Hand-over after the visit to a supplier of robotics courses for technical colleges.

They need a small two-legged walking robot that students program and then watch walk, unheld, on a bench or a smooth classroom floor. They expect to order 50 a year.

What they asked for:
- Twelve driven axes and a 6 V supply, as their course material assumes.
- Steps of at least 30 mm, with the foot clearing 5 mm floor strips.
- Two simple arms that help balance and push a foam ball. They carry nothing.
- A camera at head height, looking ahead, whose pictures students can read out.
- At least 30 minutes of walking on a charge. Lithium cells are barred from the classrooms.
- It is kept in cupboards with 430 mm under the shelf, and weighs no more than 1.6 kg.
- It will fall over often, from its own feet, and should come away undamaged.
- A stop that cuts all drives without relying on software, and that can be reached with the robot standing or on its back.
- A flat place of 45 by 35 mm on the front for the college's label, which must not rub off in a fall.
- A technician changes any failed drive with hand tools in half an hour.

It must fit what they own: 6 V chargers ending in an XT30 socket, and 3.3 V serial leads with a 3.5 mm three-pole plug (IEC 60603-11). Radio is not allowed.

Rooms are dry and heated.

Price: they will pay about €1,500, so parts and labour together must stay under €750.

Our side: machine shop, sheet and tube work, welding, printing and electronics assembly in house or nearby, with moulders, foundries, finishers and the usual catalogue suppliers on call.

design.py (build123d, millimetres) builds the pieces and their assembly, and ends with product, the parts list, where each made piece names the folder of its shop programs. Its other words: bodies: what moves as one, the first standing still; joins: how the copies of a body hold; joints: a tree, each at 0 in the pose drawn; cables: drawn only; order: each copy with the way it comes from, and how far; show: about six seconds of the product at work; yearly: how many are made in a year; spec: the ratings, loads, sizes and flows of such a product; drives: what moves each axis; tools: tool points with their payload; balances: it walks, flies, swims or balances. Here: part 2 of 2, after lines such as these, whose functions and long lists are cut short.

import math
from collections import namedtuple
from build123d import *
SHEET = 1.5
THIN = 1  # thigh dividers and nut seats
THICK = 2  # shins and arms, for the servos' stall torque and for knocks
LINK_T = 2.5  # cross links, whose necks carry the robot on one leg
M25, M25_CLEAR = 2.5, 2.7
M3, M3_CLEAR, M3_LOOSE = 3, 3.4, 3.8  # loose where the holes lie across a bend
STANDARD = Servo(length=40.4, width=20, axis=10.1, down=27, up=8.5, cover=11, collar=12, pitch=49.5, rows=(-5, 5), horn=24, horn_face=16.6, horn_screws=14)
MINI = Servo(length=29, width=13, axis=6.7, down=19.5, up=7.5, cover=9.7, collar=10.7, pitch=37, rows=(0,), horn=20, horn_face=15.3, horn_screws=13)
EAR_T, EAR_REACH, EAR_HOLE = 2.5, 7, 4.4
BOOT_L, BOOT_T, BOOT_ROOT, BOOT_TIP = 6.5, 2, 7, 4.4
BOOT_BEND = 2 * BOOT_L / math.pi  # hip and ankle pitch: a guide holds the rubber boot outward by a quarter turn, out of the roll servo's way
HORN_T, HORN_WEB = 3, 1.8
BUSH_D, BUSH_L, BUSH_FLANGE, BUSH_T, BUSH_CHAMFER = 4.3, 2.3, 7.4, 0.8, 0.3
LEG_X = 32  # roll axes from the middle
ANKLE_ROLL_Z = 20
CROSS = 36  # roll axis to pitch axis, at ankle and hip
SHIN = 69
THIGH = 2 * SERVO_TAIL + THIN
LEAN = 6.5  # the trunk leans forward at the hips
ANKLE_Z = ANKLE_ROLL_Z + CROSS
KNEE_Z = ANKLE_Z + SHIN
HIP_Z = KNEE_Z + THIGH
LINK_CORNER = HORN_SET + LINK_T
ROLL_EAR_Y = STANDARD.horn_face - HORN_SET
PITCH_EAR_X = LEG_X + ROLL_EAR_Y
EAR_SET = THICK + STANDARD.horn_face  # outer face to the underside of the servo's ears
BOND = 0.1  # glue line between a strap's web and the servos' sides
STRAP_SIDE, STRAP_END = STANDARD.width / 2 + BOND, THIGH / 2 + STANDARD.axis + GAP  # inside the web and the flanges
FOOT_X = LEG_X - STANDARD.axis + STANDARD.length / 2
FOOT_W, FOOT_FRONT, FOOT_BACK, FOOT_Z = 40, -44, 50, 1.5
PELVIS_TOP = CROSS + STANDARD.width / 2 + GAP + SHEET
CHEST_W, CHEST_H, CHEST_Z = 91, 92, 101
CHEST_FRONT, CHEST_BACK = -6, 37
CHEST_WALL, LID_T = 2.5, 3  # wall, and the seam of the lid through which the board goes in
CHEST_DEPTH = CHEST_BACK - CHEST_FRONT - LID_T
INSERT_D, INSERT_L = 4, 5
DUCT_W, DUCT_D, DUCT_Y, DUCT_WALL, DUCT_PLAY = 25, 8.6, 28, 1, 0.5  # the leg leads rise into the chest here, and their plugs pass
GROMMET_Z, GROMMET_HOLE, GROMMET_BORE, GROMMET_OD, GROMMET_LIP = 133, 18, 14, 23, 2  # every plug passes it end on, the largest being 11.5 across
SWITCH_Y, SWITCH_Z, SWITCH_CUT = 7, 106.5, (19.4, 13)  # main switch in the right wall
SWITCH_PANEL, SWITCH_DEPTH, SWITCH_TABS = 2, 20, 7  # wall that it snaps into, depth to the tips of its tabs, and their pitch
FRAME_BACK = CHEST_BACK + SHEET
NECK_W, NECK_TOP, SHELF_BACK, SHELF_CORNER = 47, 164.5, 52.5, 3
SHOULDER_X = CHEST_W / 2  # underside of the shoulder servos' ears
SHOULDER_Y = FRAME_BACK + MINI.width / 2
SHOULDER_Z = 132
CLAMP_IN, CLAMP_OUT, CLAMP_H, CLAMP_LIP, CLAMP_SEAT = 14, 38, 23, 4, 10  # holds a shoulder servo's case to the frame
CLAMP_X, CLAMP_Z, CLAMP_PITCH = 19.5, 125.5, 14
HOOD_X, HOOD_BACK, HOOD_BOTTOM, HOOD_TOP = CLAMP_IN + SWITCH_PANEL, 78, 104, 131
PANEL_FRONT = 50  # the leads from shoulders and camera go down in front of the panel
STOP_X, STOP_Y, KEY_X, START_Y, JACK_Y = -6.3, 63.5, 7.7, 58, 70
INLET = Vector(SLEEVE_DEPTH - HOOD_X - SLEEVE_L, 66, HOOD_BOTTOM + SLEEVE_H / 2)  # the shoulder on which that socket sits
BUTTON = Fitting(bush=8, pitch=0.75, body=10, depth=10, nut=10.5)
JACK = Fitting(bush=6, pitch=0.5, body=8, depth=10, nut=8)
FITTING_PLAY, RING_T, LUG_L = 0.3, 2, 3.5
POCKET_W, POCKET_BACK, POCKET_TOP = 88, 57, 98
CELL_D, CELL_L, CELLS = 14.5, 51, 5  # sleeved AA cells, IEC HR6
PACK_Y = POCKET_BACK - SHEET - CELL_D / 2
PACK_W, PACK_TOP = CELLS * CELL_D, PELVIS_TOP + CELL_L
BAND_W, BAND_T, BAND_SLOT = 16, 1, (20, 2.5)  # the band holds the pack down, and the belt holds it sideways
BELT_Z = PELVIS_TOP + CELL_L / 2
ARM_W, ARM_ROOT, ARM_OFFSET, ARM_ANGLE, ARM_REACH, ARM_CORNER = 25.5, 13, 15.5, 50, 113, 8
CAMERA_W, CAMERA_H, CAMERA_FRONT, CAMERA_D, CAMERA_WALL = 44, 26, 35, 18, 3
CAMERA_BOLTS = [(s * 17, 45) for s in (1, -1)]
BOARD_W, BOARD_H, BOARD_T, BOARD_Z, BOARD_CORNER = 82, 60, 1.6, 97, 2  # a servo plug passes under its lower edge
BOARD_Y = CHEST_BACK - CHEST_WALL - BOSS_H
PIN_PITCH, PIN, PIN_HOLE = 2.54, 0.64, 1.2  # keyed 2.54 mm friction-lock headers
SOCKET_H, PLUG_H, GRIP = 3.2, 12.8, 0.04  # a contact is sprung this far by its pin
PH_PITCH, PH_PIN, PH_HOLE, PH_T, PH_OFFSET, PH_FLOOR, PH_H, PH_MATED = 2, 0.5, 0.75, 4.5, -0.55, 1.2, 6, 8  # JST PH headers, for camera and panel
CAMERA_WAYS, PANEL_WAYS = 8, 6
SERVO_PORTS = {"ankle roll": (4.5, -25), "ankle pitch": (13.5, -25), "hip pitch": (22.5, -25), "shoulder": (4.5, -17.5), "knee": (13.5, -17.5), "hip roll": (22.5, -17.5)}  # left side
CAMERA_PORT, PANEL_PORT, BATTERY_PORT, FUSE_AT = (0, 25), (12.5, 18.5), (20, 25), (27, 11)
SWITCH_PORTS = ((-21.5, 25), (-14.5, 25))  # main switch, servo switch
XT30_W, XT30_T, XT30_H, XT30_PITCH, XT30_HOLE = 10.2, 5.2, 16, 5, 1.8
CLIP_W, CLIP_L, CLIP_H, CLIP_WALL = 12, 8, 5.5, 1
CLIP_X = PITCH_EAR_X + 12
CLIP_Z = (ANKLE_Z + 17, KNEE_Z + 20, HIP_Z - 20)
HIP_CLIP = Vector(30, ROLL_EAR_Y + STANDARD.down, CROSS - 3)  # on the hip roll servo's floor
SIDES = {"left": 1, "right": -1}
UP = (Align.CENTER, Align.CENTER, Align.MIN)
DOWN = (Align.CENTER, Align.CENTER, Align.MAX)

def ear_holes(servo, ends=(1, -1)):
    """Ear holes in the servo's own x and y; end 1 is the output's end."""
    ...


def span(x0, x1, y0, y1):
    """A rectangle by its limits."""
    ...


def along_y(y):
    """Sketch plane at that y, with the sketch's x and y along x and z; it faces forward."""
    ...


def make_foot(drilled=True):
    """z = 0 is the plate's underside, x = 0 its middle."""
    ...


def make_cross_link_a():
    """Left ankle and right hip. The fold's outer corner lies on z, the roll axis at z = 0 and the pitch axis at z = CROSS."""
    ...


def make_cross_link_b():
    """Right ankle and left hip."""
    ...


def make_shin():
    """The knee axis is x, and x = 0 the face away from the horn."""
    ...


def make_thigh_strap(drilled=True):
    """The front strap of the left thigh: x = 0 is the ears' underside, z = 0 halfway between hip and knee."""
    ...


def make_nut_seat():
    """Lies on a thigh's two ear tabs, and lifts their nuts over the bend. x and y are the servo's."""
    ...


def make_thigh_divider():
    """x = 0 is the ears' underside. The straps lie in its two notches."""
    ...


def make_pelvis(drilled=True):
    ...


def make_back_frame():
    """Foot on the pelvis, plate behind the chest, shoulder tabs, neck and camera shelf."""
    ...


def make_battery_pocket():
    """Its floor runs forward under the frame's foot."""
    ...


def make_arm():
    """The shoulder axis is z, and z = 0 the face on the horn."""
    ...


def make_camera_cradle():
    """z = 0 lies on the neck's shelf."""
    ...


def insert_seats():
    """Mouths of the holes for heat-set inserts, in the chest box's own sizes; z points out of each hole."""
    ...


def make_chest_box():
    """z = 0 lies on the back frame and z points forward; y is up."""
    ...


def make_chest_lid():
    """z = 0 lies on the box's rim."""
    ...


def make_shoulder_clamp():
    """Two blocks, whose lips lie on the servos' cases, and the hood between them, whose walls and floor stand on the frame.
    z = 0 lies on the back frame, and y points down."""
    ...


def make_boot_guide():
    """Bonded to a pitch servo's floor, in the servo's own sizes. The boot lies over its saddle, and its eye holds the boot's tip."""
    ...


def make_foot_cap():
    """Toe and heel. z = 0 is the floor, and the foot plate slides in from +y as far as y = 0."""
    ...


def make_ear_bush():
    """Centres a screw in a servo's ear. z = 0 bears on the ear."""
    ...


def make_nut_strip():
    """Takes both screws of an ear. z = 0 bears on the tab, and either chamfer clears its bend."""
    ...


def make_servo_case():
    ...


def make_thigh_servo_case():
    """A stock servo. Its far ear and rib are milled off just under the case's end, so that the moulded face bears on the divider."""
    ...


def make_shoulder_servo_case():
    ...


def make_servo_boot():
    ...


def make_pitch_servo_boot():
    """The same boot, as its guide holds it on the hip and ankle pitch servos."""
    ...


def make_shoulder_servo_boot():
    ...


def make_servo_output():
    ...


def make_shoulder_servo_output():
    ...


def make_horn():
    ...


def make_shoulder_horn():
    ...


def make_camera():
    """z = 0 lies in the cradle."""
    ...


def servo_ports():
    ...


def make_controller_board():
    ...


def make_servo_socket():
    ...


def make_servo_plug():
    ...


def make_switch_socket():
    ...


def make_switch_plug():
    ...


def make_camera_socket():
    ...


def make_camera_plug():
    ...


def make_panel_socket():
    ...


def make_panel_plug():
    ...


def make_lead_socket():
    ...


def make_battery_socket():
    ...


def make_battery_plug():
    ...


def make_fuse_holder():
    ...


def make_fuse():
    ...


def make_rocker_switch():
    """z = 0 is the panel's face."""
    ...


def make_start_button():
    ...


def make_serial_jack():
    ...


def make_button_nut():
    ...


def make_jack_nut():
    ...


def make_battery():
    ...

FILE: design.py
def make_battery_band():
    """Round the pack, the pocket's back and its floor."""
    front, bottom = PACK_Y - CELL_D / 2, PELVIS_TOP - SHEET
    with BuildSketch() as inside:
        Polygon((front, bottom), (POCKET_BACK, bottom), (POCKET_BACK, POCKET_TOP), (POCKET_BACK - SHEET, PACK_TOP), (front, PACK_TOP), align=None)
    with BuildPart() as band:
        with BuildSketch(Plane.YZ):
            add(inside.sketch)
            offset(amount=BAND_T)
            add(inside.sketch, mode=Mode.SUBTRACT)
        extrude(amount=BAND_W / 2, both=True)
    return band.part


def make_battery_belt():
    """Round the pack's ends, through two slots in the pocket's back, and over the band. z = 0 is its middle."""
    front, end = PACK_Y - CELL_D / 2, PACK_W / 2
    with BuildSketch() as inside:
        with BuildLine():
            Polyline((end - CELL_D / 2, front), (BAND_W / 2, front - BAND_T), (0, front - BAND_T), (0, POCKET_BACK + BAND_T), (BAND_W / 2, POCKET_BACK + BAND_T), (end, POCKET_BACK), (end, PACK_Y))
            RadiusArc((end, PACK_Y), (end - CELL_D / 2, front), CELL_D / 2)
        make_face()
        mirror(about=Plane.YZ)
    with BuildPart() as belt:
        with BuildSketch():
            add(inside.sketch)
            offset(amount=BAND_T)
            add(inside.sketch, mode=Mode.SUBTRACT)
        extrude(amount=BAND_W / 2, both=True)
    return belt.part


def make_grommet():
    """z = 0 is the frame's back face."""
    with BuildPart() as grommet:
        with Locations((0, 0, GROMMET_LIP / 2), (0, 0, -SHEET - GROMMET_LIP / 2)):
            Cylinder(GROMMET_OD / 2, GROMMET_LIP)
        fillet(grommet.edges().filter_by(GeomType.CIRCLE), 0.8)
        Cylinder(GROMMET_HOLE / 2, SHEET, align=DOWN)
        Hole(GROMMET_BORE / 2)
    return grommet.part


def make_lead_clip():
    """z = 0 is its adhesive back; the leads run along y and go in through the slit."""
    with BuildPart() as clip:
        with BuildSketch(Plane.XZ):
            add(span(-CLIP_W / 2, CLIP_W / 2, 0, CLIP_H))
            fillet(vertices().group_by(Axis.Y)[-1], 1.5)
            add(span(CLIP_WALL - CLIP_W / 2, CLIP_W / 2 - CLIP_WALL, CLIP_WALL, CLIP_H - CLIP_WALL), mode=Mode.SUBTRACT)
            add(span(-0.6, 0.6, CLIP_WALL, CLIP_H), mode=Mode.SUBTRACT)
        extrude(amount=CLIP_L / 2, both=True)
    return clip.part


# ---------------------------------------------------------------- fasteners

PAN_HEADS = {M25: (5, 2.1), M3: (5.6, 2.4)}  # ISO 7045
NUT_FLATS, NUT_H = 5, 2  # ISO 4032 M2.5


def make_screw(d, length):
    across, high = PAN_HEADS[d]
    with BuildPart() as screw:
        with BuildSketch(Plane.XZ):
            with BuildLine():
                Polyline((0.29 * across, high), (0, high), (0, -length), (0.38 * d, -length), (d / 2, 0.12 * d - length), (d / 2, 0), (across / 2, 0), (across / 2, 0.42 * high))
                RadiusArc((across / 2, 0.42 * high), (0.29 * across, high), -0.35 * across)
            make_face()
        revolve(axis=Axis.Z)
        with BuildSketch(Plane.XY.offset(high)):  # cross recess
            Rectangle(0.52 * across, 0.6)
            Rectangle(0.6, 0.52 * across)
        extrude(amount=-0.55 * high, mode=Mode.SUBTRACT)
    return screw.part


def make_nut():
    with BuildPart() as nut:
        Cylinder(0.59 * NUT_FLATS, NUT_H, align=UP)
        chamfer(nut.edges().filter_by(GeomType.CIRCLE), 0.4)
        with BuildSketch():
            RegularPolygon(NUT_FLATS / 2, 6, major_radius=False)
        extrude(amount=NUT_H, mode=Mode.INTERSECT)
        Hole(M25 / 2)
    return nut.part


def make_insert():
    with BuildPart() as insert:
        Cylinder(INSERT_D / 2, INSERT_L, align=DOWN)
        Hole(M3 / 2)
    return insert.part


# ---------------------------------------------------------------- places

TRUNK = Pos(0, 0, HIP_Z) * Rot(LEAN, 0, 0)
FLIP = Rot(180, 0, 0)


def place(origin, x, z):
    return Plane(origin, x_dir=x, z_dir=z).location


def point(at, *p):
    return list((at * Pos(*p)).position)


def way(at, *v):
    return list((at * Pos(*v)).position - at.position)


# One row for each servo: its kind and place, the bodies of its case and its horn, the horn's turn, the ends whose ears are screwed, and the thickness of the sheet under them and of the link on the horn
Drive = namedtuple("Drive", "name kind size at case horn turn ends tab link")
DRIVES = []
for side, s in SIDES.items():
    inward, forward, up, down = (-s, 0, 0), (0, -1, 0), (0, 0, 1), (0, 0, -1)
    DRIVES += [
        Drive(f"{side} hip roll", "Servo", STANDARD, TRUNK * place((s * LEG_X, ROLL_EAR_Y, CROSS), inward, forward), "trunk", f"{side} hip", 0, (1, -1), SHEET, LINK_T),
        Drive(f"{side} hip pitch", "Thigh servo", STANDARD, place((s * PITCH_EAR_X, 0, HIP_Z), up, inward), f"{side} thigh", f"{side} hip", 90 - s * LEAN, (1,), SHEET + THIN, LINK_T),
        Drive(f"{side} knee", "Thigh servo", STANDARD, place((s * PITCH_EAR_X, 0, KNEE_Z), down, inward), f"{side} thigh", f"{side} shin", 90, (1,), SHEET + THIN, THICK),
        Drive(f"{side} ankle pitch", "Servo", STANDARD, place((s * PITCH_EAR_X, 0, ANKLE_Z), down, inward), f"{side} shin", f"{side} ankle", 90, (-1,), THICK, LINK_T),
        Drive(f"{side} ankle roll", "Servo", STANDARD, place((s * LEG_X, ROLL_EAR_Y, ANKLE_ROLL_Z), inward, forward), f"{side} foot", f"{side} ankle", 0, (1, -1), SHEET, LINK_T),
        Drive(f"{side} shoulder", "Shoulder servo", MINI, TRUNK * place((s * SHOULDER_X, SHOULDER_Y, SHOULDER_Z), up, (s, 0, 0)), "trunk", f"{side} arm", 0, (1, -1), SHEET, THICK),
    ]

PLACES, BODIES, SETS = {}, {"trunk": []}, {}


def put(piece, body, at, tag=None):
    """Gives a piece one more copy, on that body; copies with one tag are fitted in one step."""
    PLACES.setdefault(piece, []).append(at)
    name = f"{piece}-{len(PLACES[piece])}"
    BODIES.setdefault(body, []).append(name)
    SETS.setdefault(tag or piece, []).append(name)


for d in DRIVES:
    horn = d.at * Rot(0, 0, d.turn)
    put(f"{d.kind} case", d.case, d.at, f"{d.name} servo")
    put(f"{d.kind} output", d.horn, horn, f"{d.name} servo")
    put("Pitch servo boot" if "pitch" in d.name else f"{d.kind} boot", d.case, d.at, f"{d.name} servo")
    if "pitch" in d.name:
        put("Boot guide", d.case, d.at, f"{d.name} guide")
    if d.kind == "Thigh servo":
        put("Nut seat", d.case, d.at * Pos(0, 0, -d.tab), f"{d.name} seat")
    put("Horn" if d.size is STANDARD else "Shoulder horn", d.horn, horn, f"{d.name} horn")
    put("Horn screw", d.horn, horn * Pos(0, 0, d.size.horn_face), f"{d.name} horn screw")
    for k in (1, -1):
        put("Link screw", d.horn, horn * Pos(k * d.size.horn_screws / 2, 0, d.size.horn_face + d.link), f"{d.name} link screws")
    for x, y in ear_holes(d.size, d.ends):
        put("Ear bush", d.case, d.at * Pos(x, y, EAR_T), f"{d.name} bushes")
        put("Ear screw", d.case, d.at * Pos(x, y, EAR_T + BUSH_T), f"{d.name} ear screws")
        if "roll" not in d.name:
            put("Nut", d.case, d.at * Pos(x, y, -d.tab) * FLIP * Rot(0, 0, 90), f"{d.name} nuts")
        elif y > 0:
            put("Nut strip", d.case, d.at * Pos(x, 0, -d.tab) * FLIP, f"{d.name} nuts")

for side, s in SIDES.items():
    outward = Rot(0, 0, 90 - 90 * s)
    corner = s * (LEG_X - LINK_CORNER)
    put("Foot", f"{side} foot", Pos(s * FOOT_X, 0, FOOT_Z), f"{side} foot")
    put("Foot cap", f"{side} foot", Pos(s * FOOT_X, FOOT_FRONT, 0), f"{side} toe")
    put("Foot cap", f"{side} foot", Pos(s * FOOT_X, FOOT_BACK, 0) * Rot(0, 0, 180), f"{side} heel")
    put("Cross link A" if s > 0 else "Cross link B", f"{side} ankle", Pos(corner, -LINK_CORNER, ANKLE_ROLL_Z), f"{side} ankle link")
    put("Cross link B" if s > 0 else "Cross link A", f"{side} hip", TRUNK * Pos(corner, -LINK_CORNER, CROSS) * Rot(0, 180, 0), f"{side} hip link")
    put("Shin", f"{side} shin", Pos(s * (PITCH_EAR_X - EAR_SET), 0, KNEE_Z) * outward, f"{side} shin")
    thigh = Pos(s * PITCH_EAR_X, 0, KNEE_Z + THIGH / 2) * outward
    put("Thigh divider", f"{side} thigh", thigh * Pos(0, 0, -THIN / 2), f"{side} divider")
    put("Thigh strap", f"{side} thigh", thigh if s > 0 else thigh * FLIP, f"{side} front strap")
    put("Thigh strap", f"{side} thigh", thigh * FLIP if s > 0 else thigh, f"{side} back strap")
    put("Lead clip", f"{side} shin", place((s * CLIP_X, STANDARD.width / 2, CLIP_Z[0]), (1, 0, 0), (0, 1, 0)), f"{side} shin clip")
    for z in CLIP_Z[1:]:
        put("Lead clip", f"{side} thigh", place((s * CLIP_X, STRAP_SIDE + SHEET, z), (1, 0, 0), (0, 1, 0)), f"{side} thigh clips")
    put("Lead clip", "trunk", TRUNK * place((s * HIP_CLIP.X, HIP_CLIP.Y, HIP_CLIP.Z), (0, 0, 1), (0, 1, 0)), f"{side} hip clip")
    put("Arm", f"{side} arm", TRUNK * place((s * (SHOULDER_X + MINI.horn_face), SHOULDER_Y, SHOULDER_Z), (0, -1, 0), (s, 0, 0)), f"{side} arm")

CHEST = TRUNK * along_y(CHEST_BACK).location * Pos(0, CHEST_Z)
BOARD = TRUNK * along_y(BOARD_Y).location * Pos(0, BOARD_Z)
BOARD_TOP = BOARD * Pos(0, 0, BOARD_T)
HEAD = TRUNK * Pos(0, 0, NECK_TOP)
PACK_PLUG = TRUNK * place(INLET, (0, 1, 0), (-1, 0, 0))  # stands free of straps and walls: one hand pulls it, to cut the supply or to charge the pack

for piece in ("Pelvis", "Back frame", "Battery pocket", "Battery band"):
    put(piece, "trunk", TRUNK)
put("Battery", "trunk", TRUNK * Pos(0, PACK_Y, PELVIS_TOP))
put("Battery belt", "trunk", TRUNK * Pos(0, 0, BELT_Z))
put("Lead socket", "trunk", PACK_PLUG)
put("Pack plug", "trunk", PACK_PLUG)
put("Grommet", "trunk", TRUNK * place((0, FRAME_BACK, GROMMET_Z), (1, 0, 0), (0, 1, 0)))
put("Shoulder clamp", "trunk", TRUNK * place((0, FRAME_BACK, CLAMP_Z), (1, 0, 0), (0, 1, 0)))
put("Chest box", "trunk", CHEST)
put("Chest lid", "trunk", CHEST * Pos(0, 0, CHEST_DEPTH))
put("Controller board", "trunk", BOARD)
GRIPS = {"Lid screw": LID_T, "Board screw": BOARD_T, "Clamp screw": SHEET + CLAMP_SEAT, "Frame screw": 2 * SHEET}
for screw, seats in insert_seats().items():
    for seat in seats:
        put("Insert", "trunk", CHEST * seat, f"{screw} inserts")
        put(screw, "trunk", CHEST * seat * Pos(0, 0, GRIPS[screw]))
PORTS = {"Servo": list(servo_ports().values()), "Switch": SWITCH_PORTS, "Camera": [CAMERA_PORT], "Panel": [PANEL_PORT], "Battery": [BATTERY_PORT]}
for kind, ports in PORTS.items():
    for x, y in ports:
        put(f"{kind} socket", "trunk", BOARD_TOP * Pos(x, y), "sockets")
        put(f"{kind} plug", "trunk", BOARD_TOP * Pos(x, y), "plugs")
put("Fuse holder", "trunk", BOARD_TOP * Pos(*FUSE_AT), "sockets")
put("Fuse", "trunk", BOARD_TOP * Pos(*FUSE_AT), "plugs")
put("Main switch", "trunk", TRUNK * place((-CHEST_W / 2, SWITCH_Y, SWITCH_Z), (0, 0, 1), (-1, 0, 0)))
put("Servo switch", "trunk", TRUNK * place((STOP_X, STOP_Y, HOOD_TOP), (0, 1, 0), (0, 0, 1)))
for fitting, nut, y in (("Start button", "Button nut", START_Y), ("Serial jack", "Jack nut", JACK_Y)):
    seat = TRUNK * Pos(KEY_X, y, HOOD_TOP)
    put(fitting, "trunk", seat, "fittings")
    put(nut, "trunk", seat, "ring nuts")
put("Camera cradle", "trunk", HEAD)
put("Camera", "trunk", HEAD * Pos(0, 0, SHEET))
for x, y in CAMERA_BOLTS:
    put("Camera screw", "trunk", HEAD * Pos(x, y, SHEET + CAMERA_WALL))
    put("Nut", "trunk", HEAD * Pos(x, y, -SHEET) * FLIP, "camera nuts")


def copies(piece, shape):
    return [at * shape for at in PLACES[piece]]


if __name__ == "__main__":
    assembly = Compound(children=[
        *copies("Pelvis", make_pelvis()),  # Pelvis
        *copies("Back frame", make_back_frame()),  # Back frame
        *copies("Battery pocket", make_battery_pocket()),  # Battery pocket
        *copies("Chest box", make_chest_box()),  # Chest box
        *copies("Chest lid", make_chest_lid()),  # Chest lid
        *copies("Camera cradle", make_camera_cradle()),  # Camera cradle
        *copies("Camera", make_camera()),  # Camera
        *copies("Arm", make_arm()),  # Arm
        *copies("Cross link A", make_cross_link_a()),  # Cross link A
        *copies("Cross link B", make_cross_link_b()),  # Cross link B
        *copies("Thigh strap", make_thigh_strap()),  # Thigh strap
        *copies("Thigh divider", make_thigh_divider()),  # Thigh divider
        *copies("Nut seat", make_nut_seat()),  # Nut seat
        *copies("Shin", make_shin()),  # Shin
        *copies("Foot", make_foot()),  # Foot
        *copies("Foot cap", make_foot_cap()),  # Foot cap
        *copies("Servo case", make_servo_case()),  # Servo case
        *copies("Servo output", make_servo_output()),  # Servo output
        *copies("Thigh servo case", make_thigh_servo_case()),  # Thigh servo case
        *copies("Thigh servo output", make_servo_output()),  # Thigh servo output
        *copies("Shoulder servo case", make_shoulder_servo_case()),  # Shoulder servo case
        *copies("Shoulder servo output", make_shoulder_servo_output()),  # Shoulder servo output
        *copies("Servo boot", make_servo_boot()),  # Servo boot
        *copies("Thigh servo boot", make_servo_boot()),  # Thigh servo boot
        *copies("Pitch servo boot", make_pitch_servo_boot()),  # Pitch servo boot
        *copies("Shoulder servo boot", make_shoulder_servo_boot()),  # Shoulder servo boot
        *copies("Boot guide", make_boot_guide()),  # Boot guide
        *copies("Horn", make_horn()),  # Horn
        *copies("Shoulder horn", make_shoulder_horn()),  # Shoulder horn
        *copies("Ear bush", make_ear_bush()),  # Ear bush
        *copies("Nut strip", make_nut_strip()),  # Nut strip
        *copies("Shoulder clamp", make_shoulder_clamp()),  # Shoulder clamp
        *copies("Controller board", make_controller_board()),  # Controller board
        *copies("Servo socket", make_servo_socket()),  # Servo socket
        *copies("Servo plug", make_servo_plug()),  # Servo plug
        *copies("Switch socket", make_switch_socket()),  # Switch socket
        *copies("Switch plug", make_switch_plug()),  # Switch plug
        *copies("Camera socket", make_camera_socket()),  # Camera socket
        *copies("Camera plug", make_camera_plug()),  # Camera plug
        *copies("Panel socket", make_panel_socket()),  # Panel socket
        *copies("Panel plug", make_panel_plug()),  # Panel plug
        *copies("Battery socket", make_battery_socket()),  # Battery socket
        *copies("Battery plug", make_battery_plug()),  # Battery plug
        *copies("Lead socket", make_lead_socket()),  # Lead socket
        *copies("Pack plug", make_battery_plug()),  # Pack plug
        *copies("Fuse holder", make_fuse_holder()),  # Fuse holder
        *copies("Fuse", make_fuse()),  # Fuse
        *copies("Main switch", make_rocker_switch()),  # Main switch
        *copies("Servo switch", make_rocker_switch()),  # Servo switch
        *copies("Start button", make_start_button()),  # Start button
        *copies("Button nut", make_button_nut()),  # Button nut
        *copies("Serial jack", make_serial_jack()),  # Serial jack
        *copies("Jack nut", make_jack_nut()),  # Jack nut
        *copies("Battery", make_battery()),  # Battery
        *copies("Battery band", make_battery_band()),  # Battery band
        *copies("Battery belt", make_battery_belt()),  # Battery belt
        *copies("Grommet", make_grommet()),  # Grommet
        *copies("Lead clip", make_lead_clip()),  # Lead clip
        *copies("Insert", make_insert()),  # Insert
        *copies("Horn screw", make_screw(M3, 6)),  # Horn screw
        *copies("Link screw", make_screw(M25, 6)),  # Link screw
        *copies("Ear screw", make_screw(M25, 8)),  # Ear screw
        *copies("Camera screw", make_screw(M25, 8)),  # Camera screw
        *copies("Frame screw", make_screw(M3, 8)),  # Frame screw
        *copies("Clamp screw", make_screw(M3, 16)),  # Clamp screw
        *copies("Lid screw", make_screw(M3, 8)),  # Lid screw
        *copies("Board screw", make_screw(M3, 6)),  # Board screw
        *copies("Nut", make_nut()),  # Nut
    ])


# ---------------------------------------------------------------- leads
# Rails:
#   Battery, 6 V NiMH (7 V when fresh, as servos for five cells take it), 2 Ah, 20 A peak, with its own breaker: 16 AWG pair, XT30 plugs (15 A, 30 A peak) on the pack and at the board, 15 A blade fuse there.
#     Walking takes about 3 A, so a charge lasts over half an hour. The pack's plug, on the hood's right side, is the disconnect, and the pack is charged by it.
#   Servo rail, 6 V: from the fuse through a P-channel MOSFET (60 A), a 2 milliohm shunt and a copper plane to a resettable fuse for each servo.
#     A leg's holds 1.1 A and trips at 1.95 A: the servo takes 1 A at its rated torque and 2.2 A stalled. An arm's holds 0.35 A, the servo's rated current, and trips at 0.7 A.
#     Each arm also returns through a 0.2 ohm shunt of its own, on which the processor takes over 0.45 A for half a second as a jam.
#     All twelve stalled would take 26.4 A at 6 V; the 0.2 ohm of pack and wiring hold that to 14 A.
#     The main switch and the servo switch lie in series in the MOSFET's gate drive, so either one cuts all drives without the processor: the servo switch is the stop.
#     The processor must release the gate too. It reads the stop, the three shunts and the pack, and cuts rail and pulses on a stop, a jam, a fall or a flat pack.
#     After that, and after switching on, the servos stay dead until the start button is pressed; then they take up the stance one after another.
#   Logic rail, 3.3 V, 0.1 A: from a 0.5 A resettable fuse and the main switch through a Schottky diode, a hold-up capacitor and a low-dropout regulator.
# Loads:
#   Ten leg servos (2.5 A stalled) and two shoulder servos (0.7 A): each holds its own motor bridge and potentiometer, has no brake, and takes
#     ground, 6 V and a timer's 50 Hz pulse by a flat 22 AWG three-wire lead from a keyed 4 A socket of its own.
#     The leg servos are bought with 500 mm leads and the shoulder servos with 250 mm, so that each reaches the board in one length. They are cut to length, threaded and then given their plugs.
#     Cut lengths from the boot, with the joints' slack: ankle roll 450, ankle pitch 400, knee 340, hip pitch 310, hip roll 110, shoulder 170.
#   Camera: 3.3 V, SPI and I2C by an eight-way ribbon. Accelerometer: on the board, I2C. Switches: a 24 AWG pair each, soldered to the tabs and sleeved.
#   Panel, by two flat three-wire leads on one plug: the start button, which also chooses the motion, and whose lamp shows power, stop and a flat pack;
#     and the serial jack (3.3 V, for a stock USB lead), by which programs, horn trims and commands go in and the camera's frames come out.
# The leads and their ways
LEAD, POWER_WIRE, SWITCH_WIRE, RIBBON = 1.3, 2.2, 1.1, 1  # flat leads by their thickness
PLUG_Y = BOARD_Y - BOARD_T - PLUG_H - SOCKET_H  # where the wires leave the plugs
PH_PLUG_Y = BOARD_Y - BOARD_T - PH_MATED
LOOP = 4.5  # room for a servo lead to turn a corner
LEG_LEADS = ("ankle roll", "ankle pitch", "knee", "hip pitch", "hip roll")  # from the duct's middle outward


def cable(d, finish, corners):
    """A cable through corners (body, point), each rounded to a little over three diameters."""
    points = [Vector(p) for _, p in corners]
    runs = [(b - a).normalized() for a, b in zip(points, points[1:])]
    through = [[corners[0][0], list(points[0]), list(runs[0])]]
    for (body, _), corner, before, after in zip(corners[1:], points[1:], runs, runs[1:]):
        cut = 3.15 * d * math.tan(math.radians(before.get_angle(after)) / 2)
        through += [[body, list(corner - before * cut), list(before)], [body, list(corner + after * cut), list(after)]] if cut > 0.2 else [[body, list(corner), list(after)]]
    return {"d": d, "finish": finish, "through": [*through, [corners[-1][0], list(points[-1]), list(runs[-1])]]}


def on_trunk(*corners, s=1):
    return [("trunk", point(TRUNK, s * x, y, z)) for x, y, z in corners]


def boot(d):
    """The first straight of a servo's lead."""
    if "pitch" in d.name:
        return [(d.case, point(d.at, d.size.axis + BOOT_BEND, 0, BOOT_T / 2 - d.size.down - BOOT_BEND - out)) for out in (0, LOOP)]
    return [(d.case, point(d.at, d.size.axis + BOOT_L + out, 0, BOOT_T / 2 - d.size.down)) for out in (0, LOOP + 0.5)]


def leg_lead(d):
    """Up the back of the leg through the clips, with a loop at each joint, behind the pelvis, and through the duct to its socket.
    The pitch servos' leads come out of their guides' eyes, and turn back along their own cases."""
    side, name = d.name.split(" ", 1)
    s, lane = SIDES[side], LEG_LEADS.index(name)
    x, y = CLIP_X + (-2.4, -2.4, 2.4, 2.4, 0)[lane], STANDARD.width / 2 + (1.9, 3.5, 1.9, 3.5, 0)[lane]
    boot_x, turn = PITCH_EAR_X + STANDARD.down - BOOT_T / 2, STANDARD.axis + BOOT_L + LOOP + 0.5
    fold_x = boot_x + BOOT_BEND + LOOP
    shin = [("shin", x, y, CLIP_Z[0] - CLIP_L), ("shin", x, y, CLIP_Z[0] + CLIP_L), ("shin", x - 2, y + 10, CLIP_Z[0] + 22)]
    thigh = [("thigh", x, y + BOND + SHEET, z) for z in (CLIP_Z[1] - CLIP_L, CLIP_Z[2] + CLIP_L + 3.5 - lane)]
    hip = [("hip", 28 + 3.5 * lane, 42, HIP_Z - 15 + lane)]
    leg = {
        "ankle roll": [("foot", LEG_X - turn, 36, ANKLE_ROLL_Z + 15), ("ankle", 40, 38, ANKLE_Z - 14), *shin, *thigh, *hip],
        "ankle pitch": [("shin", fold_x, 0, ANKLE_Z - 6), ("shin", boot_x + 2, y + 1, ANKLE_Z + 4), *shin, *thigh, *hip],
        "knee": [("thigh", boot_x, 17, KNEE_Z - turn), ("thigh", x + 5, 17, KNEE_Z), *thigh, *hip],
        "hip pitch": [("thigh", fold_x, 0, HIP_Z + 6), ("thigh", boot_x + 2, y + 2, CLIP_Z[2] - CLIP_L - 2), ("thigh", x, y + BOND + SHEET, CLIP_Z[2] - CLIP_L - 2), thigh[-1], *hip],
        "hip roll": [],
    }[name]
    duct_x, level, clip_y = 1 + 2 * lane, HIP_CLIP.Z - 3 + 2 * lane, HIP_CLIP.Y + CLIP_H / 2
    pelvis = [(HIP_CLIP.X + 11 + 2 * lane, clip_y, level), (HIP_CLIP.X - CLIP_L, clip_y, level), (duct_x, 39, level), (duct_x, DUCT_Y, level)] if leg else [(duct_x, DUCT_Y, PELVIS_TOP - 3)]
    port_x, port_z = SERVO_PORTS[name][0], BOARD_Z + SERVO_PORTS[name][1]
    low = CHEST_Z - CHEST_H / 2 + CHEST_WALL + 3.8
    front, aside = (PLUG_Y - LOOP, 0) if port_z < low + 14 else (PLUG_Y - LOOP - 2, 3)
    chest = [(duct_x, DUCT_Y, low), (port_x + aside, front, low), (port_x, front, port_z), (port_x, PLUG_Y, port_z)]
    return cable(LEAD, "black plastic", [*boot(d), *[(f"{side} {link}", (s * p[0], *p[1:])) for link, *p in leg], *on_trunk(*pelvis, *chest, s=s)])


def shoulder_lead(d):
    port_x, port_z = SERVO_PORTS["shoulder"][0], BOARD_Z + SERVO_PORTS["shoulder"][1]
    top, front = SHOULDER_Z + MINI.axis + BOOT_L + LOOP, CHEST_FRONT + LID_T + 1.5
    route = [(17, SHOULDER_Y + 2, top), (3.3, SHOULDER_Y + 4, GROMMET_Z + 3.8), (3.3, front, GROMMET_Z + 3.8), (port_x, front, port_z), (port_x, PLUG_Y, port_z)]
    return cable(LEAD, "black plastic", [*boot(d), *on_trunk(*route, s=SIDES[d.name.split()[0]])])


def pack_wire(k, finish):
    """From the pack's right end, past the pocket's corner and in a free loop to its plug."""
    lane = k * XT30_PITCH / 2
    x, loop, y = -1.75 * CELL_D, -POCKET_W / 2 - 9 - lane, INLET.Y + lane
    return cable(POWER_WIRE, finish, on_trunk((x, PACK_Y + lane, PACK_TOP), (x - 4, PACK_Y + lane, PACK_TOP + 6.5), (loop, PACK_Y + 4 + lane, POCKET_TOP - 3),
                                              (loop, y, INLET.Z), (INLET.X - XT30_H, y, INLET.Z)))


def battery_wire(k, finish):
    x, z, front = 1.3 * k, GROMMET_Z - 3, PLUG_Y - 7.3
    port_x, port_z = BATTERY_PORT[0] + k * XT30_PITCH / 2, BOARD_Z + BATTERY_PORT[1]
    y, turn, rise = INLET.Y + k * XT30_PITCH / 2, 5.2 - CLAMP_IN + 1.2 * k, FRAME_BACK + 9.5
    return cable(POWER_WIRE, finish, on_trunk((INLET.X, y, INLET.Z), (turn, y, INLET.Z), (turn, rise, INLET.Z), (x, rise, z), (x, BOARD_Y + 4 + k, z),
                                              (x + 12.5, BOARD_Y - 8 + k, z + 1.5), (port_x - 1, front, port_z + 18), (port_x, front, port_z), (port_x, PLUG_Y, port_z)))


def switch_pin(n, k):
    return SWITCH_PORTS[n][0] + (0.5 - k) * PIN_PITCH, BOARD_Z + SWITCH_PORTS[n][1]


def main_switch_wire(k):
    port_x, port_z = switch_pin(0, k)
    tab_x, tab_z, front = SWITCH_DEPTH - CHEST_W / 2, SWITCH_Z + SWITCH_TABS * k, SWITCH_Y - 7.5
    x = tab_x + 7 - 3 * k
    return cable(SWITCH_WIRE, "red plastic", on_trunk((tab_x, SWITCH_Y, tab_z), (x, SWITCH_Y, tab_z), (x, front, tab_z), (port_x, front, port_z), (port_x, PLUG_Y, port_z)))

def stop_wire(k):
    port_x, port_z = switch_pin(1, k)
    tab_y, tab_z, x, z, front = STOP_Y + SWITCH_TABS * k, HOOD_TOP - SWITCH_DEPTH, -5.4, GROMMET_Z + 1 - 2 * k, PLUG_Y - LOOP
    low, rise = tab_z - 3.8, FRAME_BACK + 7 - 1.4 * k
    return cable(SWITCH_WIRE, "red plastic", on_trunk((STOP_X, tab_y, tab_z), (STOP_X + 1.5, tab_y, low), (STOP_X + 1.5 + 4 * k, rise, low), (x, rise, z), (x, front + 4, z), (port_x, front, z), (port_x, front, port_z), (port_x, PLUG_Y, port_z)))


def panel_lead(k, fitting, lug_y):
    """k is 1 for the start button and -1 for the serial jack."""
    port_x, port_z = PANEL_PORT[0] - k * PANEL_WAYS * PH_PITCH / 4, BOARD_Z + PANEL_PORT[1]
    lug_z, x, z, front = HOOD_TOP - SWITCH_PANEL - fitting.depth - LUG_L, 5.4, GROMMET_Z + 0.5 + 0.8 * k, PH_PLUG_Y - 6 - k
    low, rise = lug_z - 4.5 + k, FRAME_BACK + 6.5 + k
    return cable(RIBBON, "grey plastic", on_trunk((KEY_X, lug_y, lug_z), (KEY_X, lug_y, low), (KEY_X, rise, low), (x, rise, z), (x, front, z), (port_x, front, port_z), (port_x, PH_PLUG_Y, port_z)))


def camera_ribbon():
    y, z, port_z = CAMERA_FRONT + CAMERA_D + 3, NECK_TOP + SHEET + 9, BOARD_Z + CAMERA_PORT[1]
    return cable(RIBBON, "grey plastic", on_trunk((0, y, z), (0, y + 4, z), (0, y + 2, NECK_TOP - 6), (0, PANEL_FRONT - 4, NECK_TOP - 12), (0, PANEL_FRONT - 4, GROMMET_Z + 5), (0, PH_PLUG_Y - 4, GROMMET_Z + 5), (0, PH_PLUG_Y - 4, port_z), (0, PH_PLUG_Y, port_z)))


CABLES = [
    *[leg_lead(d) if d.size is STANDARD else shoulder_lead(d) for d in DRIVES],
    *[wire(k, finish) for wire in (pack_wire, battery_wire) for k, finish in ((-1, "black rubber"), (1, "red rubber"))],
    *[wire(k) for wire in (main_switch_wire, stop_wire) for k in (0, 1)],
    panel_lead(1, BUTTON, START_Y),
    panel_lead(-1, JACK, JACK_Y),
    camera_ribbon(),
]

# ---------------------------------------------------------------- order of assembly
# First the four thigh servos go to the mill, where their far ears come off. Divider and straps are bonded to their middle shells with toughened acrylic, on abraded and
# primed faces, which makes one beam of each pair; lids and floors stay free for service. The ear screws hold the pair, pushed against the divider, while it cures.
# A boot guide is slipped over its lead, pushed home over the boot and bonded to the servo's floor.
# Every screw gets a drop of removable thread locker.
# Each horn goes on with its servo and its joint at mid-range, and the controller stores what the spline's step leaves over.
FORE, AFT, RISE, FALL = (0, -1, 0), (0, 1, 0), (0, 0, 1), (0, 0, -1)
BY_NAME = {d.name: d for d in DRIVES}


def step(tag, source=None, travel=20):
    return {"put": SETS.get(tag, [tag]), **({"from": list(source), "travel": travel} if source else {})}


def out(name, sign=1):
    """The way in which a servo's output points."""
    return way(BY_NAME[name].at, 0, 0, sign)


def ears(name):
    seat = [step(f"{name} seat", way(BY_NAME[name].at, 1, 0, 0), 10)] if f"{name} seat" in SETS else []
    return [step(f"{name} bushes", out(name)), step(f"{name} ear screws", out(name)), *seat, step(f"{name} nuts", out(name, -1), 4)]


def horn(name):
    return [step(f"{name} horn", out(name)), step(f"{name} horn screw", out(name))]


def link_screws(name):
    return step(f"{name} link screws", out(name), 10)


def leg_order(side):
    hip_roll, hip_pitch, knee, ankle_pitch, ankle_roll = (f"{side} {j}" for j in ("hip roll", "hip pitch", "knee", "ankle pitch", "ankle roll"))
    outside, inside = out(knee, -1), out(knee)
    return [
        {"group": f"{side} shin unit", "steps": [step(f"{ankle_pitch} servo"), step(f"{side} shin", RISE), *ears(ankle_pitch), *horn(ankle_pitch), step(f"{ankle_pitch} guide", outside), step(f"{side} shin clip", AFT)]},
        {"group": f"{side} thigh unit", "steps": [step(f"{knee} servo"), step(f"{side} divider", RISE), step(f"{hip_pitch} servo", RISE), step(f"{side} front strap", FORE), step(f"{side} back strap", AFT),
                                                  *ears(knee), *ears(hip_pitch), *horn(knee), *horn(hip_pitch), step(f"{hip_pitch} guide", outside), step(f"{side} thigh clips", AFT)]},
        {"group": f"{side} leg", "steps": [step(f"{side} foot"), step(f"{side} toe", FORE), step(f"{side} heel", AFT), step(f"{ankle_roll} servo", RISE, 30), *ears(ankle_roll), *horn(ankle_roll),
                                           step(f"{side} ankle link", FORE, 30), link_screws(ankle_roll), step(f"@{side} shin unit", outside, 50), link_screws(ankle_pitch),
                                           step(f"@{side} thigh unit", outside, 50), link_screws(knee), step(f"{side} hip link", inside, 30), link_screws(hip_pitch)]},
    ]


T_UP, T_DOWN, T_FORE, T_AFT = (way(TRUNK, *v) for v in (RISE, FALL, FORE, AFT))
ORDER = [
    *[s for side in SIDES for s in leg_order(side)],
    {"group": "controller", "steps": [step("Controller board"), step("sockets", T_FORE)]},
    {"group": "chest", "steps": [step("Chest box"), step("Lid screw inserts", T_FORE), step("Board screw inserts", T_FORE, 50), step("Clamp screw inserts", T_AFT), step("Frame screw inserts", T_DOWN)]},
    {"group": "panel", "steps": [step("Shoulder clamp"), step("Lead socket", (-1, 0, 0)), {"put": SETS["fittings"], "path": [way(TRUNK, 0, 0, -8), way(TRUNK, 0, -50, 0)]},
                                 step("ring nuts", T_UP), step("Servo switch", T_UP, 25)]},
    step("Back frame"), {"put": ["@chest"], "path": [way(TRUNK, 0, 0, 12), way(TRUNK, 0, -50, 0)]}, step("Grommet", T_AFT),
    step("Pelvis", T_DOWN), step("Battery pocket", T_DOWN), step("Frame screw", T_DOWN, 30),
    *[s for side in SIDES for s in (step(f"{side} hip roll servo", T_DOWN, 30), *ears(f"{side} hip roll"), *horn(f"{side} hip roll"), step(f"{side} hip clip", T_AFT))],
    *[s for side in SIDES for s in (step(f"{side} shoulder servo", T_AFT), *ears(f"{side} shoulder"), *horn(f"{side} shoulder"))],
    step("@panel", T_AFT), step("Clamp screw", T_AFT, 30),
    step("Camera cradle", T_UP), step("Camera", T_UP), step("Camera screw", T_UP, 30), step("camera nuts", T_DOWN, 5),
    step("Battery", (-1, 0, 0), 90), *[{"put": SETS[strap], "in_place": "tied"} for strap in ("Battery band", "Battery belt")],
    *[s for side in SIDES for s in (step(f"@{side} leg", T_FORE, 70), link_screws(f"{side} hip roll"))],  # then all leads go through duct and grommet, the battery's plug first
    step("@controller", T_FORE, 50), step("Board screw", T_FORE, 40), step("Main switch", (-1, 0, 0), 25),
    step("plugs", T_FORE, 30), step("Chest lid", T_FORE), step("Lid screw", T_FORE),
    *[s for side in SIDES for s in (step(f"{side} arm", out(f"{side} shoulder")), link_screws(f"{side} shoulder"))],
    step("Pack plug", (-1, 0, 0)),
]

# ---------------------------------------------------------------- product
# Joint: the links that it joins, and its range from the pose as drawn. Positive is outward for the rolls, and swings the lower link back for the others.
AXES = {
    "hip roll": ("trunk", "hip", (-15, 25)),  # at 26 outward the thigh meets the end of the pelvis
    "hip pitch": ("hip", "thigh", (LEAN - 60, LEAN + 60)),
    "knee": ("thigh", "shin", (0, 90)),
    "ankle pitch": ("shin", "ankle", (-45, 45)),
    "ankle roll": ("ankle", "foot", (-25, 25)),
    "shoulder": ("trunk", "arm", (-90, 90)),
}
# A hip rolls inward by more than 7 only while the other rolls outward, or the feet meet.
# While a pitch joint is turned far, the controller holds the outward roll beside it to 21, or the two servos' cases meet.
RATINGS = {STANDARD: {"rated": 0.7, "peak": 1.8, "speed": 375}, MINI: {"rated": 0.17, "peak": 0.34, "speed": 430}}  # at 6 V; peak is the stall torque, and rated is taken as 40 to 50 % of it


def joint(d):
    side, name = d.name.split(" ", 1)
    on, moves, limits = AXES[name]
    axis = way(d.at, 0, 0, SIDES[side]) if "roll" in name else [1, 0, 0]
    return {"name": d.name, "type": "hinge", "on": on if on == "trunk" else f"{side} {on}", "moves": f"{side} {moves}", "at": point(d.at, 0, 0, d.size.horn_face), "axis": axis, "range": list(limits)}


# The gait is static: the weight moves over the front sole before the rear foot lifts. The stance hip's roll servo then holds 0.6 N m, the knee 0.5 and the ankle 0.35.
SWAY, SAG = 14, 2  # the roll that brings the weight over one sole, and what the stance hip adds for the give of servos and links until the other foot is down
STEP, LIFT, CROUCH = 36, 14, 6
SHIFT_S, SWING_S = 1.3, 0.5
UNDER, AHEAD, BEHIND = (0, 0), (STEP, 0), (-STEP, 0)  # an ankle's place: ahead of its hip, and lifted
LEAVING, PASSING, REACHING = (-STEP / 2, LIFT), (0, LIFT), (STEP / 2, LIFT)


def leg_angles(ahead, lift):
    """Hip and knee angles that put the ankle there."""
    below = THIGH + SHIN - CROUCH - lift
    knee = math.acos((ahead**2 + below**2 - THIGH**2 - SHIN**2) / (2 * THIGH * SHIN))
    hip = -math.atan2(ahead, below) - math.atan2(SHIN * math.sin(knee), THIGH + SHIN * math.cos(knee))
    return round(math.degrees(hip), 1), round(math.degrees(knee), 1)


def stride(left, right, stance, arms, seconds=SWING_S, sag=SAG):
    """One pose of the gait, with the weight over the stance side and the soles kept level."""
    sway, move = -SIDES[stance] * SWAY, {}
    for (side, s), ankle, arm in zip(SIDES.items(), (left, right), arms):
        hip, knee = leg_angles(*ankle)
        move |= {f"{side} hip pitch": hip, f"{side} knee": knee, f"{side} ankle pitch": -hip - knee, f"{side} shoulder": arm,
                 f"{side} hip roll": s * sway + (sag if side == stance else 0), f"{side} ankle roll": -s * sway}
    return {"move": move, "seconds": seconds}


def made(folder, material, finish):
    return {"folder": folder, "material": material, "finish": finish}


def bought(name, material, finish, grams, **more):
    return {"bought": name, "material": material, "finish": finish, "grams": grams, **more}


def tapped(d, start, end):
    return {"male": False, "d": d, "pitch": {M25: 0.45, M3: 0.5}[d], "from": list(start), "to": list(end)}


def bush_thread(fitting, male):
    return [{"male": male, "d": fitting.bush, "pitch": fitting.pitch, "from": [0, 0, -SWITCH_PANEL if male else 0], "to": [0, 0, RING_T + male]}]


def output_thread(servo):
    return [tapped(M3, (0, 0, servo.horn_face - HORN_WEB), (0, 0, servo.horn_face - HORN_WEB - 6))]


def horn_threads(servo):
    return [tapped(M25, (k * servo.horn_screws / 2, 0, servo.horn_face), (k * servo.horn_screws / 2, 0, servo.horn_face - HORN_T)) for k in (1, -1)]


ALU, HARD_ALU = "aluminium 5052-H32", "aluminium 6061-T6"
BLUE, RED, SCREW_BLUE = "#1f5069 anodised aluminium", "#701c1c paint", "#2f4f96 steel"
LEG_SERVO = "hobby servo standard 60 g, digital, metal gears, two ball bearings, 6 V, 1.8 N m, 0.16 s, 2.5 A, 500 mm lead"
ARM_SERVO = "hobby servo mini 22 g, metal gears, ball bearing, 6 V, 0.34 N m, 0.14 s, 0.7 A, 250 mm lead"
SWITCH = "rectangular rocker switch 21 x 15, cut-out 19.2 x 13, 1-pole, 6 A"
BOARD_NAME, BOX_NAME = SETS["Controller board"][0], SETS["Chest box"][0]

product = {
    "name": "Small servo biped humanoid",
    "yearly": 50,
    "pieces": {
        "Pelvis": made("pelvis", ALU, "#d06a1c anodised aluminium"),
        "Back frame": made("back_frame", ALU, BLUE),
        "Battery pocket": made("battery_pocket", ALU, BLUE),
        "Chest box": made("chest_box", "PA12", RED),
        "Chest lid": made("chest_lid", "PA12", RED),
        "Camera cradle": made("camera_cradle", ALU, "#c9a227 anodised aluminium"),
        "Arm": made("arm", HARD_ALU, BLUE),
        "Cross link A": made("cross_link_a", ALU, BLUE),
        "Cross link B": made("cross_link_b", ALU, BLUE),
        "Thigh strap": made("thigh_strap", ALU, BLUE),
        "Thigh divider": made("thigh_divider", ALU, BLUE),
        "Nut seat": made("nut_seat", ALU, BLUE),
        "Shin": made("shin", ALU, BLUE),
        "Foot": made("foot", ALU, BLUE),
        "Foot cap": made("foot_cap", "PA12", "#1f5069 plastic"),
        "Ear bush": made("ear_bush", "brass C360", "brass"),
        "Nut strip": made("nut_strip", HARD_ALU, "black anodised aluminium"),
        "Shoulder clamp": made("shoulder_clamp", "PA12", "black plastic"),
        "Boot guide": made("boot_guide", "PA12", "black plastic"),
        "Controller board": made("controller_board", "FR4", "green plastic"),
        "Servo case": bought(LEG_SERVO, "pa6, glass-filled", "black plastic", 58.6),
        "Servo output": bought(LEG_SERVO, "brass", "brass", 1.2, threads=output_thread(STANDARD)),
        "Thigh servo case": bought(LEG_SERVO, "pa6, glass-filled", "black plastic", 58.3),  # bought whole; the maker then mills off its far ear
        "Thigh servo output": bought(LEG_SERVO, "brass", "brass", 1.2, threads=output_thread(STANDARD)),
        "Shoulder servo case": bought(ARM_SERVO, "pa6, glass-filled", "black plastic", 20.6),
        "Shoulder servo output": bought(ARM_SERVO, "brass", "brass", 1.2, threads=output_thread(MINI)),
        "Servo boot": bought(LEG_SERVO, "rubber", "black rubber", 0.2),
        "Thigh servo boot": bought(LEG_SERVO, "rubber", "black rubber", 0.2),
        "Pitch servo boot": bought(LEG_SERVO, "rubber", "black rubber", 0.2),
        "Shoulder servo boot": bought(ARM_SERVO, "rubber", "black rubber", 0.2),
        "Horn": bought("round aluminium horn 24 mm, 25-tooth spline, tapped M2.5", "aluminium", "#8e2a74 anodised aluminium", 2.9, threads=horn_threads(STANDARD)),
        "Shoulder horn": bought("round aluminium horn 20 mm, 25-tooth spline, tapped M2.5", "aluminium", "#8e2a74 anodised aluminium", 2, threads=horn_threads(MINI)),
        "Camera": bought("CMOS camera module with frame buffer, SPI, 3.3 V 70 mA, M12 lens", "FR4", "#14501e plastic", 22),
        "Battery": bought("NiMH battery pack 5 x AA, 6 V, 2000 mAh, 20 A peak, with a resettable breaker and 70 mm leads", "steel in a pvc sleeve", "#10283a plastic", 145),
        "Battery band": bought("hook-and-loop strap 16 x 200", "webbing", "black fabric", 2, flexible=True),
        "Battery belt": bought("hook-and-loop strap 16 x 200", "webbing", "black fabric", 2, flexible=True),
        "Main switch": bought(SWITCH, "pa66", "black plastic", 3.7),
        "Servo switch": bought(SWITCH, "pa66", "red plastic", 3.7),
        "Start button": bought("panel push button M8, momentary, 1-pole, with green LED", "pa66, brass bush", "green plastic", 3, threads=bush_thread(BUTTON, True)),
        "Button nut": bought("slotted ring nut M8 x 0.75", "brass", "chrome", 0.6, threads=bush_thread(BUTTON, False)),
        "Serial jack": bought("panel jack 3.5 mm, 3 poles, bush M6", "pa66, brass bush", "black plastic", 2, threads=bush_thread(JACK, True)),
        "Jack nut": bought("slotted ring nut M6 x 0.5", "brass", "chrome", 0.4, threads=bush_thread(JACK, False)),
        "Servo socket": bought("keyed pin header 1x3, 2.54 mm pitch, friction lock, 4 A", "pa66, brass pins", "white plastic", 0.3),
        "Servo plug": bought("keyed crimp plug 1x3, 2.54 mm pitch, 4 A", "pa66", "black plastic", 0.5),
        "Switch socket": bought("keyed pin header 1x2, 2.54 mm pitch, friction lock, 4 A", "pa66, brass pins", "white plastic", 0.2),
        "Switch plug": bought("keyed crimp plug 1x2, 2.54 mm pitch, 4 A", "pa66", "white plastic", 0.4),
        "Camera socket": bought("shrouded header JST PH 1x8, 2 mm pitch, 2 A", "pa66, brass pins", "white plastic", 0.5),
        "Camera plug": bought("keyed crimp plug JST PH 1x8, 2 mm pitch, 2 A", "pa66", "white plastic", 0.5),
        "Panel socket": bought("shrouded header JST PH 1x6, 2 mm pitch, 2 A", "pa66, brass pins", "white plastic", 0.4),
        "Panel plug": bought("keyed crimp plug JST PH 1x6, 2 mm pitch, 2 A", "pa66", "white plastic", 0.4),
        "Battery socket": bought("XT30 board connector, 2 poles, 15 A, 30 A peak", "pa66, brass pins", "yellow plastic", 1),
        "Battery plug": bought("XT30 cable plug, 2 poles, 15 A, 30 A peak", "pa66, brass pins", "yellow plastic", 1),
        "Lead socket": bought("XT30 cable socket, 2 poles, 15 A, 30 A peak", "pa66, brass pins", "yellow plastic", 1),
        "Pack plug": bought("XT30 cable plug, 2 poles, 15 A, 30 A peak", "pa66, brass pins", "yellow plastic", 1),
        "Fuse holder": bought("board holder for a mini blade fuse, 30 A", "pa66, brass pins", "black plastic", 1.5),
        "Fuse": bought("mini blade fuse 15 A, 32 V", "pa66, zinc blades", "blue plastic", 0.6),
        "Grommet": bought("rubber grommet for an 18 mm hole, 18 x 14, 1.5 mm panel", "rubber", "black rubber", 1.5, flexible=True),
        "Lead clip": bought("self-adhesive clip for flat leads 12 x 8", "pa66", "black plastic", 0.3),
        "Insert": {"bought": "INSERT M3x5"},
        "Horn screw": {"bought": "ISO7045 M3x6", "material": "steel", "finish": SCREW_BLUE},
        "Link screw": {"bought": "ISO7045 M2.5x6", "material": "steel", "finish": SCREW_BLUE},
        "Ear screw": {"bought": "ISO7045 M2.5x8", "material": "steel", "finish": SCREW_BLUE},
        "Camera screw": {"bought": "ISO7045 M2.5x8", "material": "steel", "finish": SCREW_BLUE},
        "Frame screw": {"bought": "ISO7045 M3x8", "material": "steel", "finish": SCREW_BLUE},
        "Clamp screw": {"bought": "ISO7045 M3x16", "material": "steel", "finish": SCREW_BLUE},
        "Lid screw": {"bought": "ISO7045 M3x8", "material": "steel", "finish": SCREW_BLUE},
        "Board screw": {"bought": "ISO7045 M3x6"},
        "Nut": {"bought": "ISO4032 M2.5", "finish": "brass"},
    },
    "bodies": BODIES,
    "joins": [
        *[[SETS[f"{side} {end}"][0], SETS[f"{side} foot"][0], "glue"] for side in SIDES for end in ("toe", "heel")],
        *[[SETS[f"{side} {part}"][0], SETS[f"{side} {name} servo"][0], "glue"] for side in SIDES for part in ("front strap", "back strap", "divider") for name in ("hip pitch", "knee")],
        *[[SETS[f"{d.name} guide"][0], SETS[f"{d.name} servo"][0], "glue"] for d in DRIVES if "pitch" in d.name],
        ["Lead socket-1", "Shoulder clamp-1", "glue"],
        *[[SETS[f"{side} shin clip"][0], SETS[f"{side} ankle pitch servo"][0], "glue"] for side in SIDES],
        *[[clip, SETS[f"{side} back strap"][0], "glue"] for side in SIDES for clip in SETS[f"{side} thigh clips"]],
        *[[SETS[f"{side} hip clip"][0], SETS[f"{side} hip roll servo"][0], "glue"] for side in SIDES],
        *[[insert, BOX_NAME, "press"] for screw in GRIPS for insert in SETS[f"{screw} inserts"]],  # knurled, and melted in with a hot tip
        *[[socket, BOARD_NAME, "solder"] for socket in SETS["sockets"]],
        *[[plug, socket, "press"] for plug, socket in zip(SETS["plugs"] + SETS["Pack plug"], SETS["sockets"] + SETS["Lead socket"])],  # sprung contacts, pulled apart by hand
        ["Main switch-1", BOX_NAME, "snap"],
        ["Servo switch-1", "Shoulder clamp-1", "snap"],
        ["Grommet-1", "Back frame-1", "snap"],
        *[["Battery band-1", held, "tie"] for held in ("Battery pocket-1", "Battery-1")],  # closed by hook and loop
        *[["Battery belt-1", held, "tie"] for held in ("Battery pocket-1", "Battery-1")],
    ],
    "joints": [joint(d) for d in DRIVES],
    "drives": [{"joint": d.name, "by": SETS[f"{d.name} servo"][:2], **RATINGS[d.size], "brake": False} for d in DRIVES],
    "tools": [{"on": SETS[f"{side} arm"][0], "at": point(at, ARM_REACH, 0, ARM_OFFSET), "payload_kg": 0} for side, at in zip(SIDES, PLACES["Arm"])],
    "balances": True,
    "cables": CABLES,
    "order": ORDER,
    "show": [
        stride(UNDER, UNDER, "right", (50, 50), 1, sag=0),
        stride(REACHING, UNDER, "right", (70, 30)),
        stride(AHEAD, UNDER, "right", (85, 15)),
        stride(UNDER, BEHIND, "left", (70, 30), SHIFT_S, sag=0),
        stride(UNDER, PASSING, "left", (40, 60)),
        stride(UNDER, AHEAD, "left", (15, 85)),
        stride(BEHIND, UNDER, "right", (30, 70), SHIFT_S, sag=0),
        stride(LEAVING, UNDER, "right", (30, 30)),
        stride(UNDER, UNDER, "right", (-10, -10)),
        {"move": {d.name: 0 for d in DRIVES}, "seconds": 1},
    ],
    "spec": {"grams": 1330, "volts": 6},
}
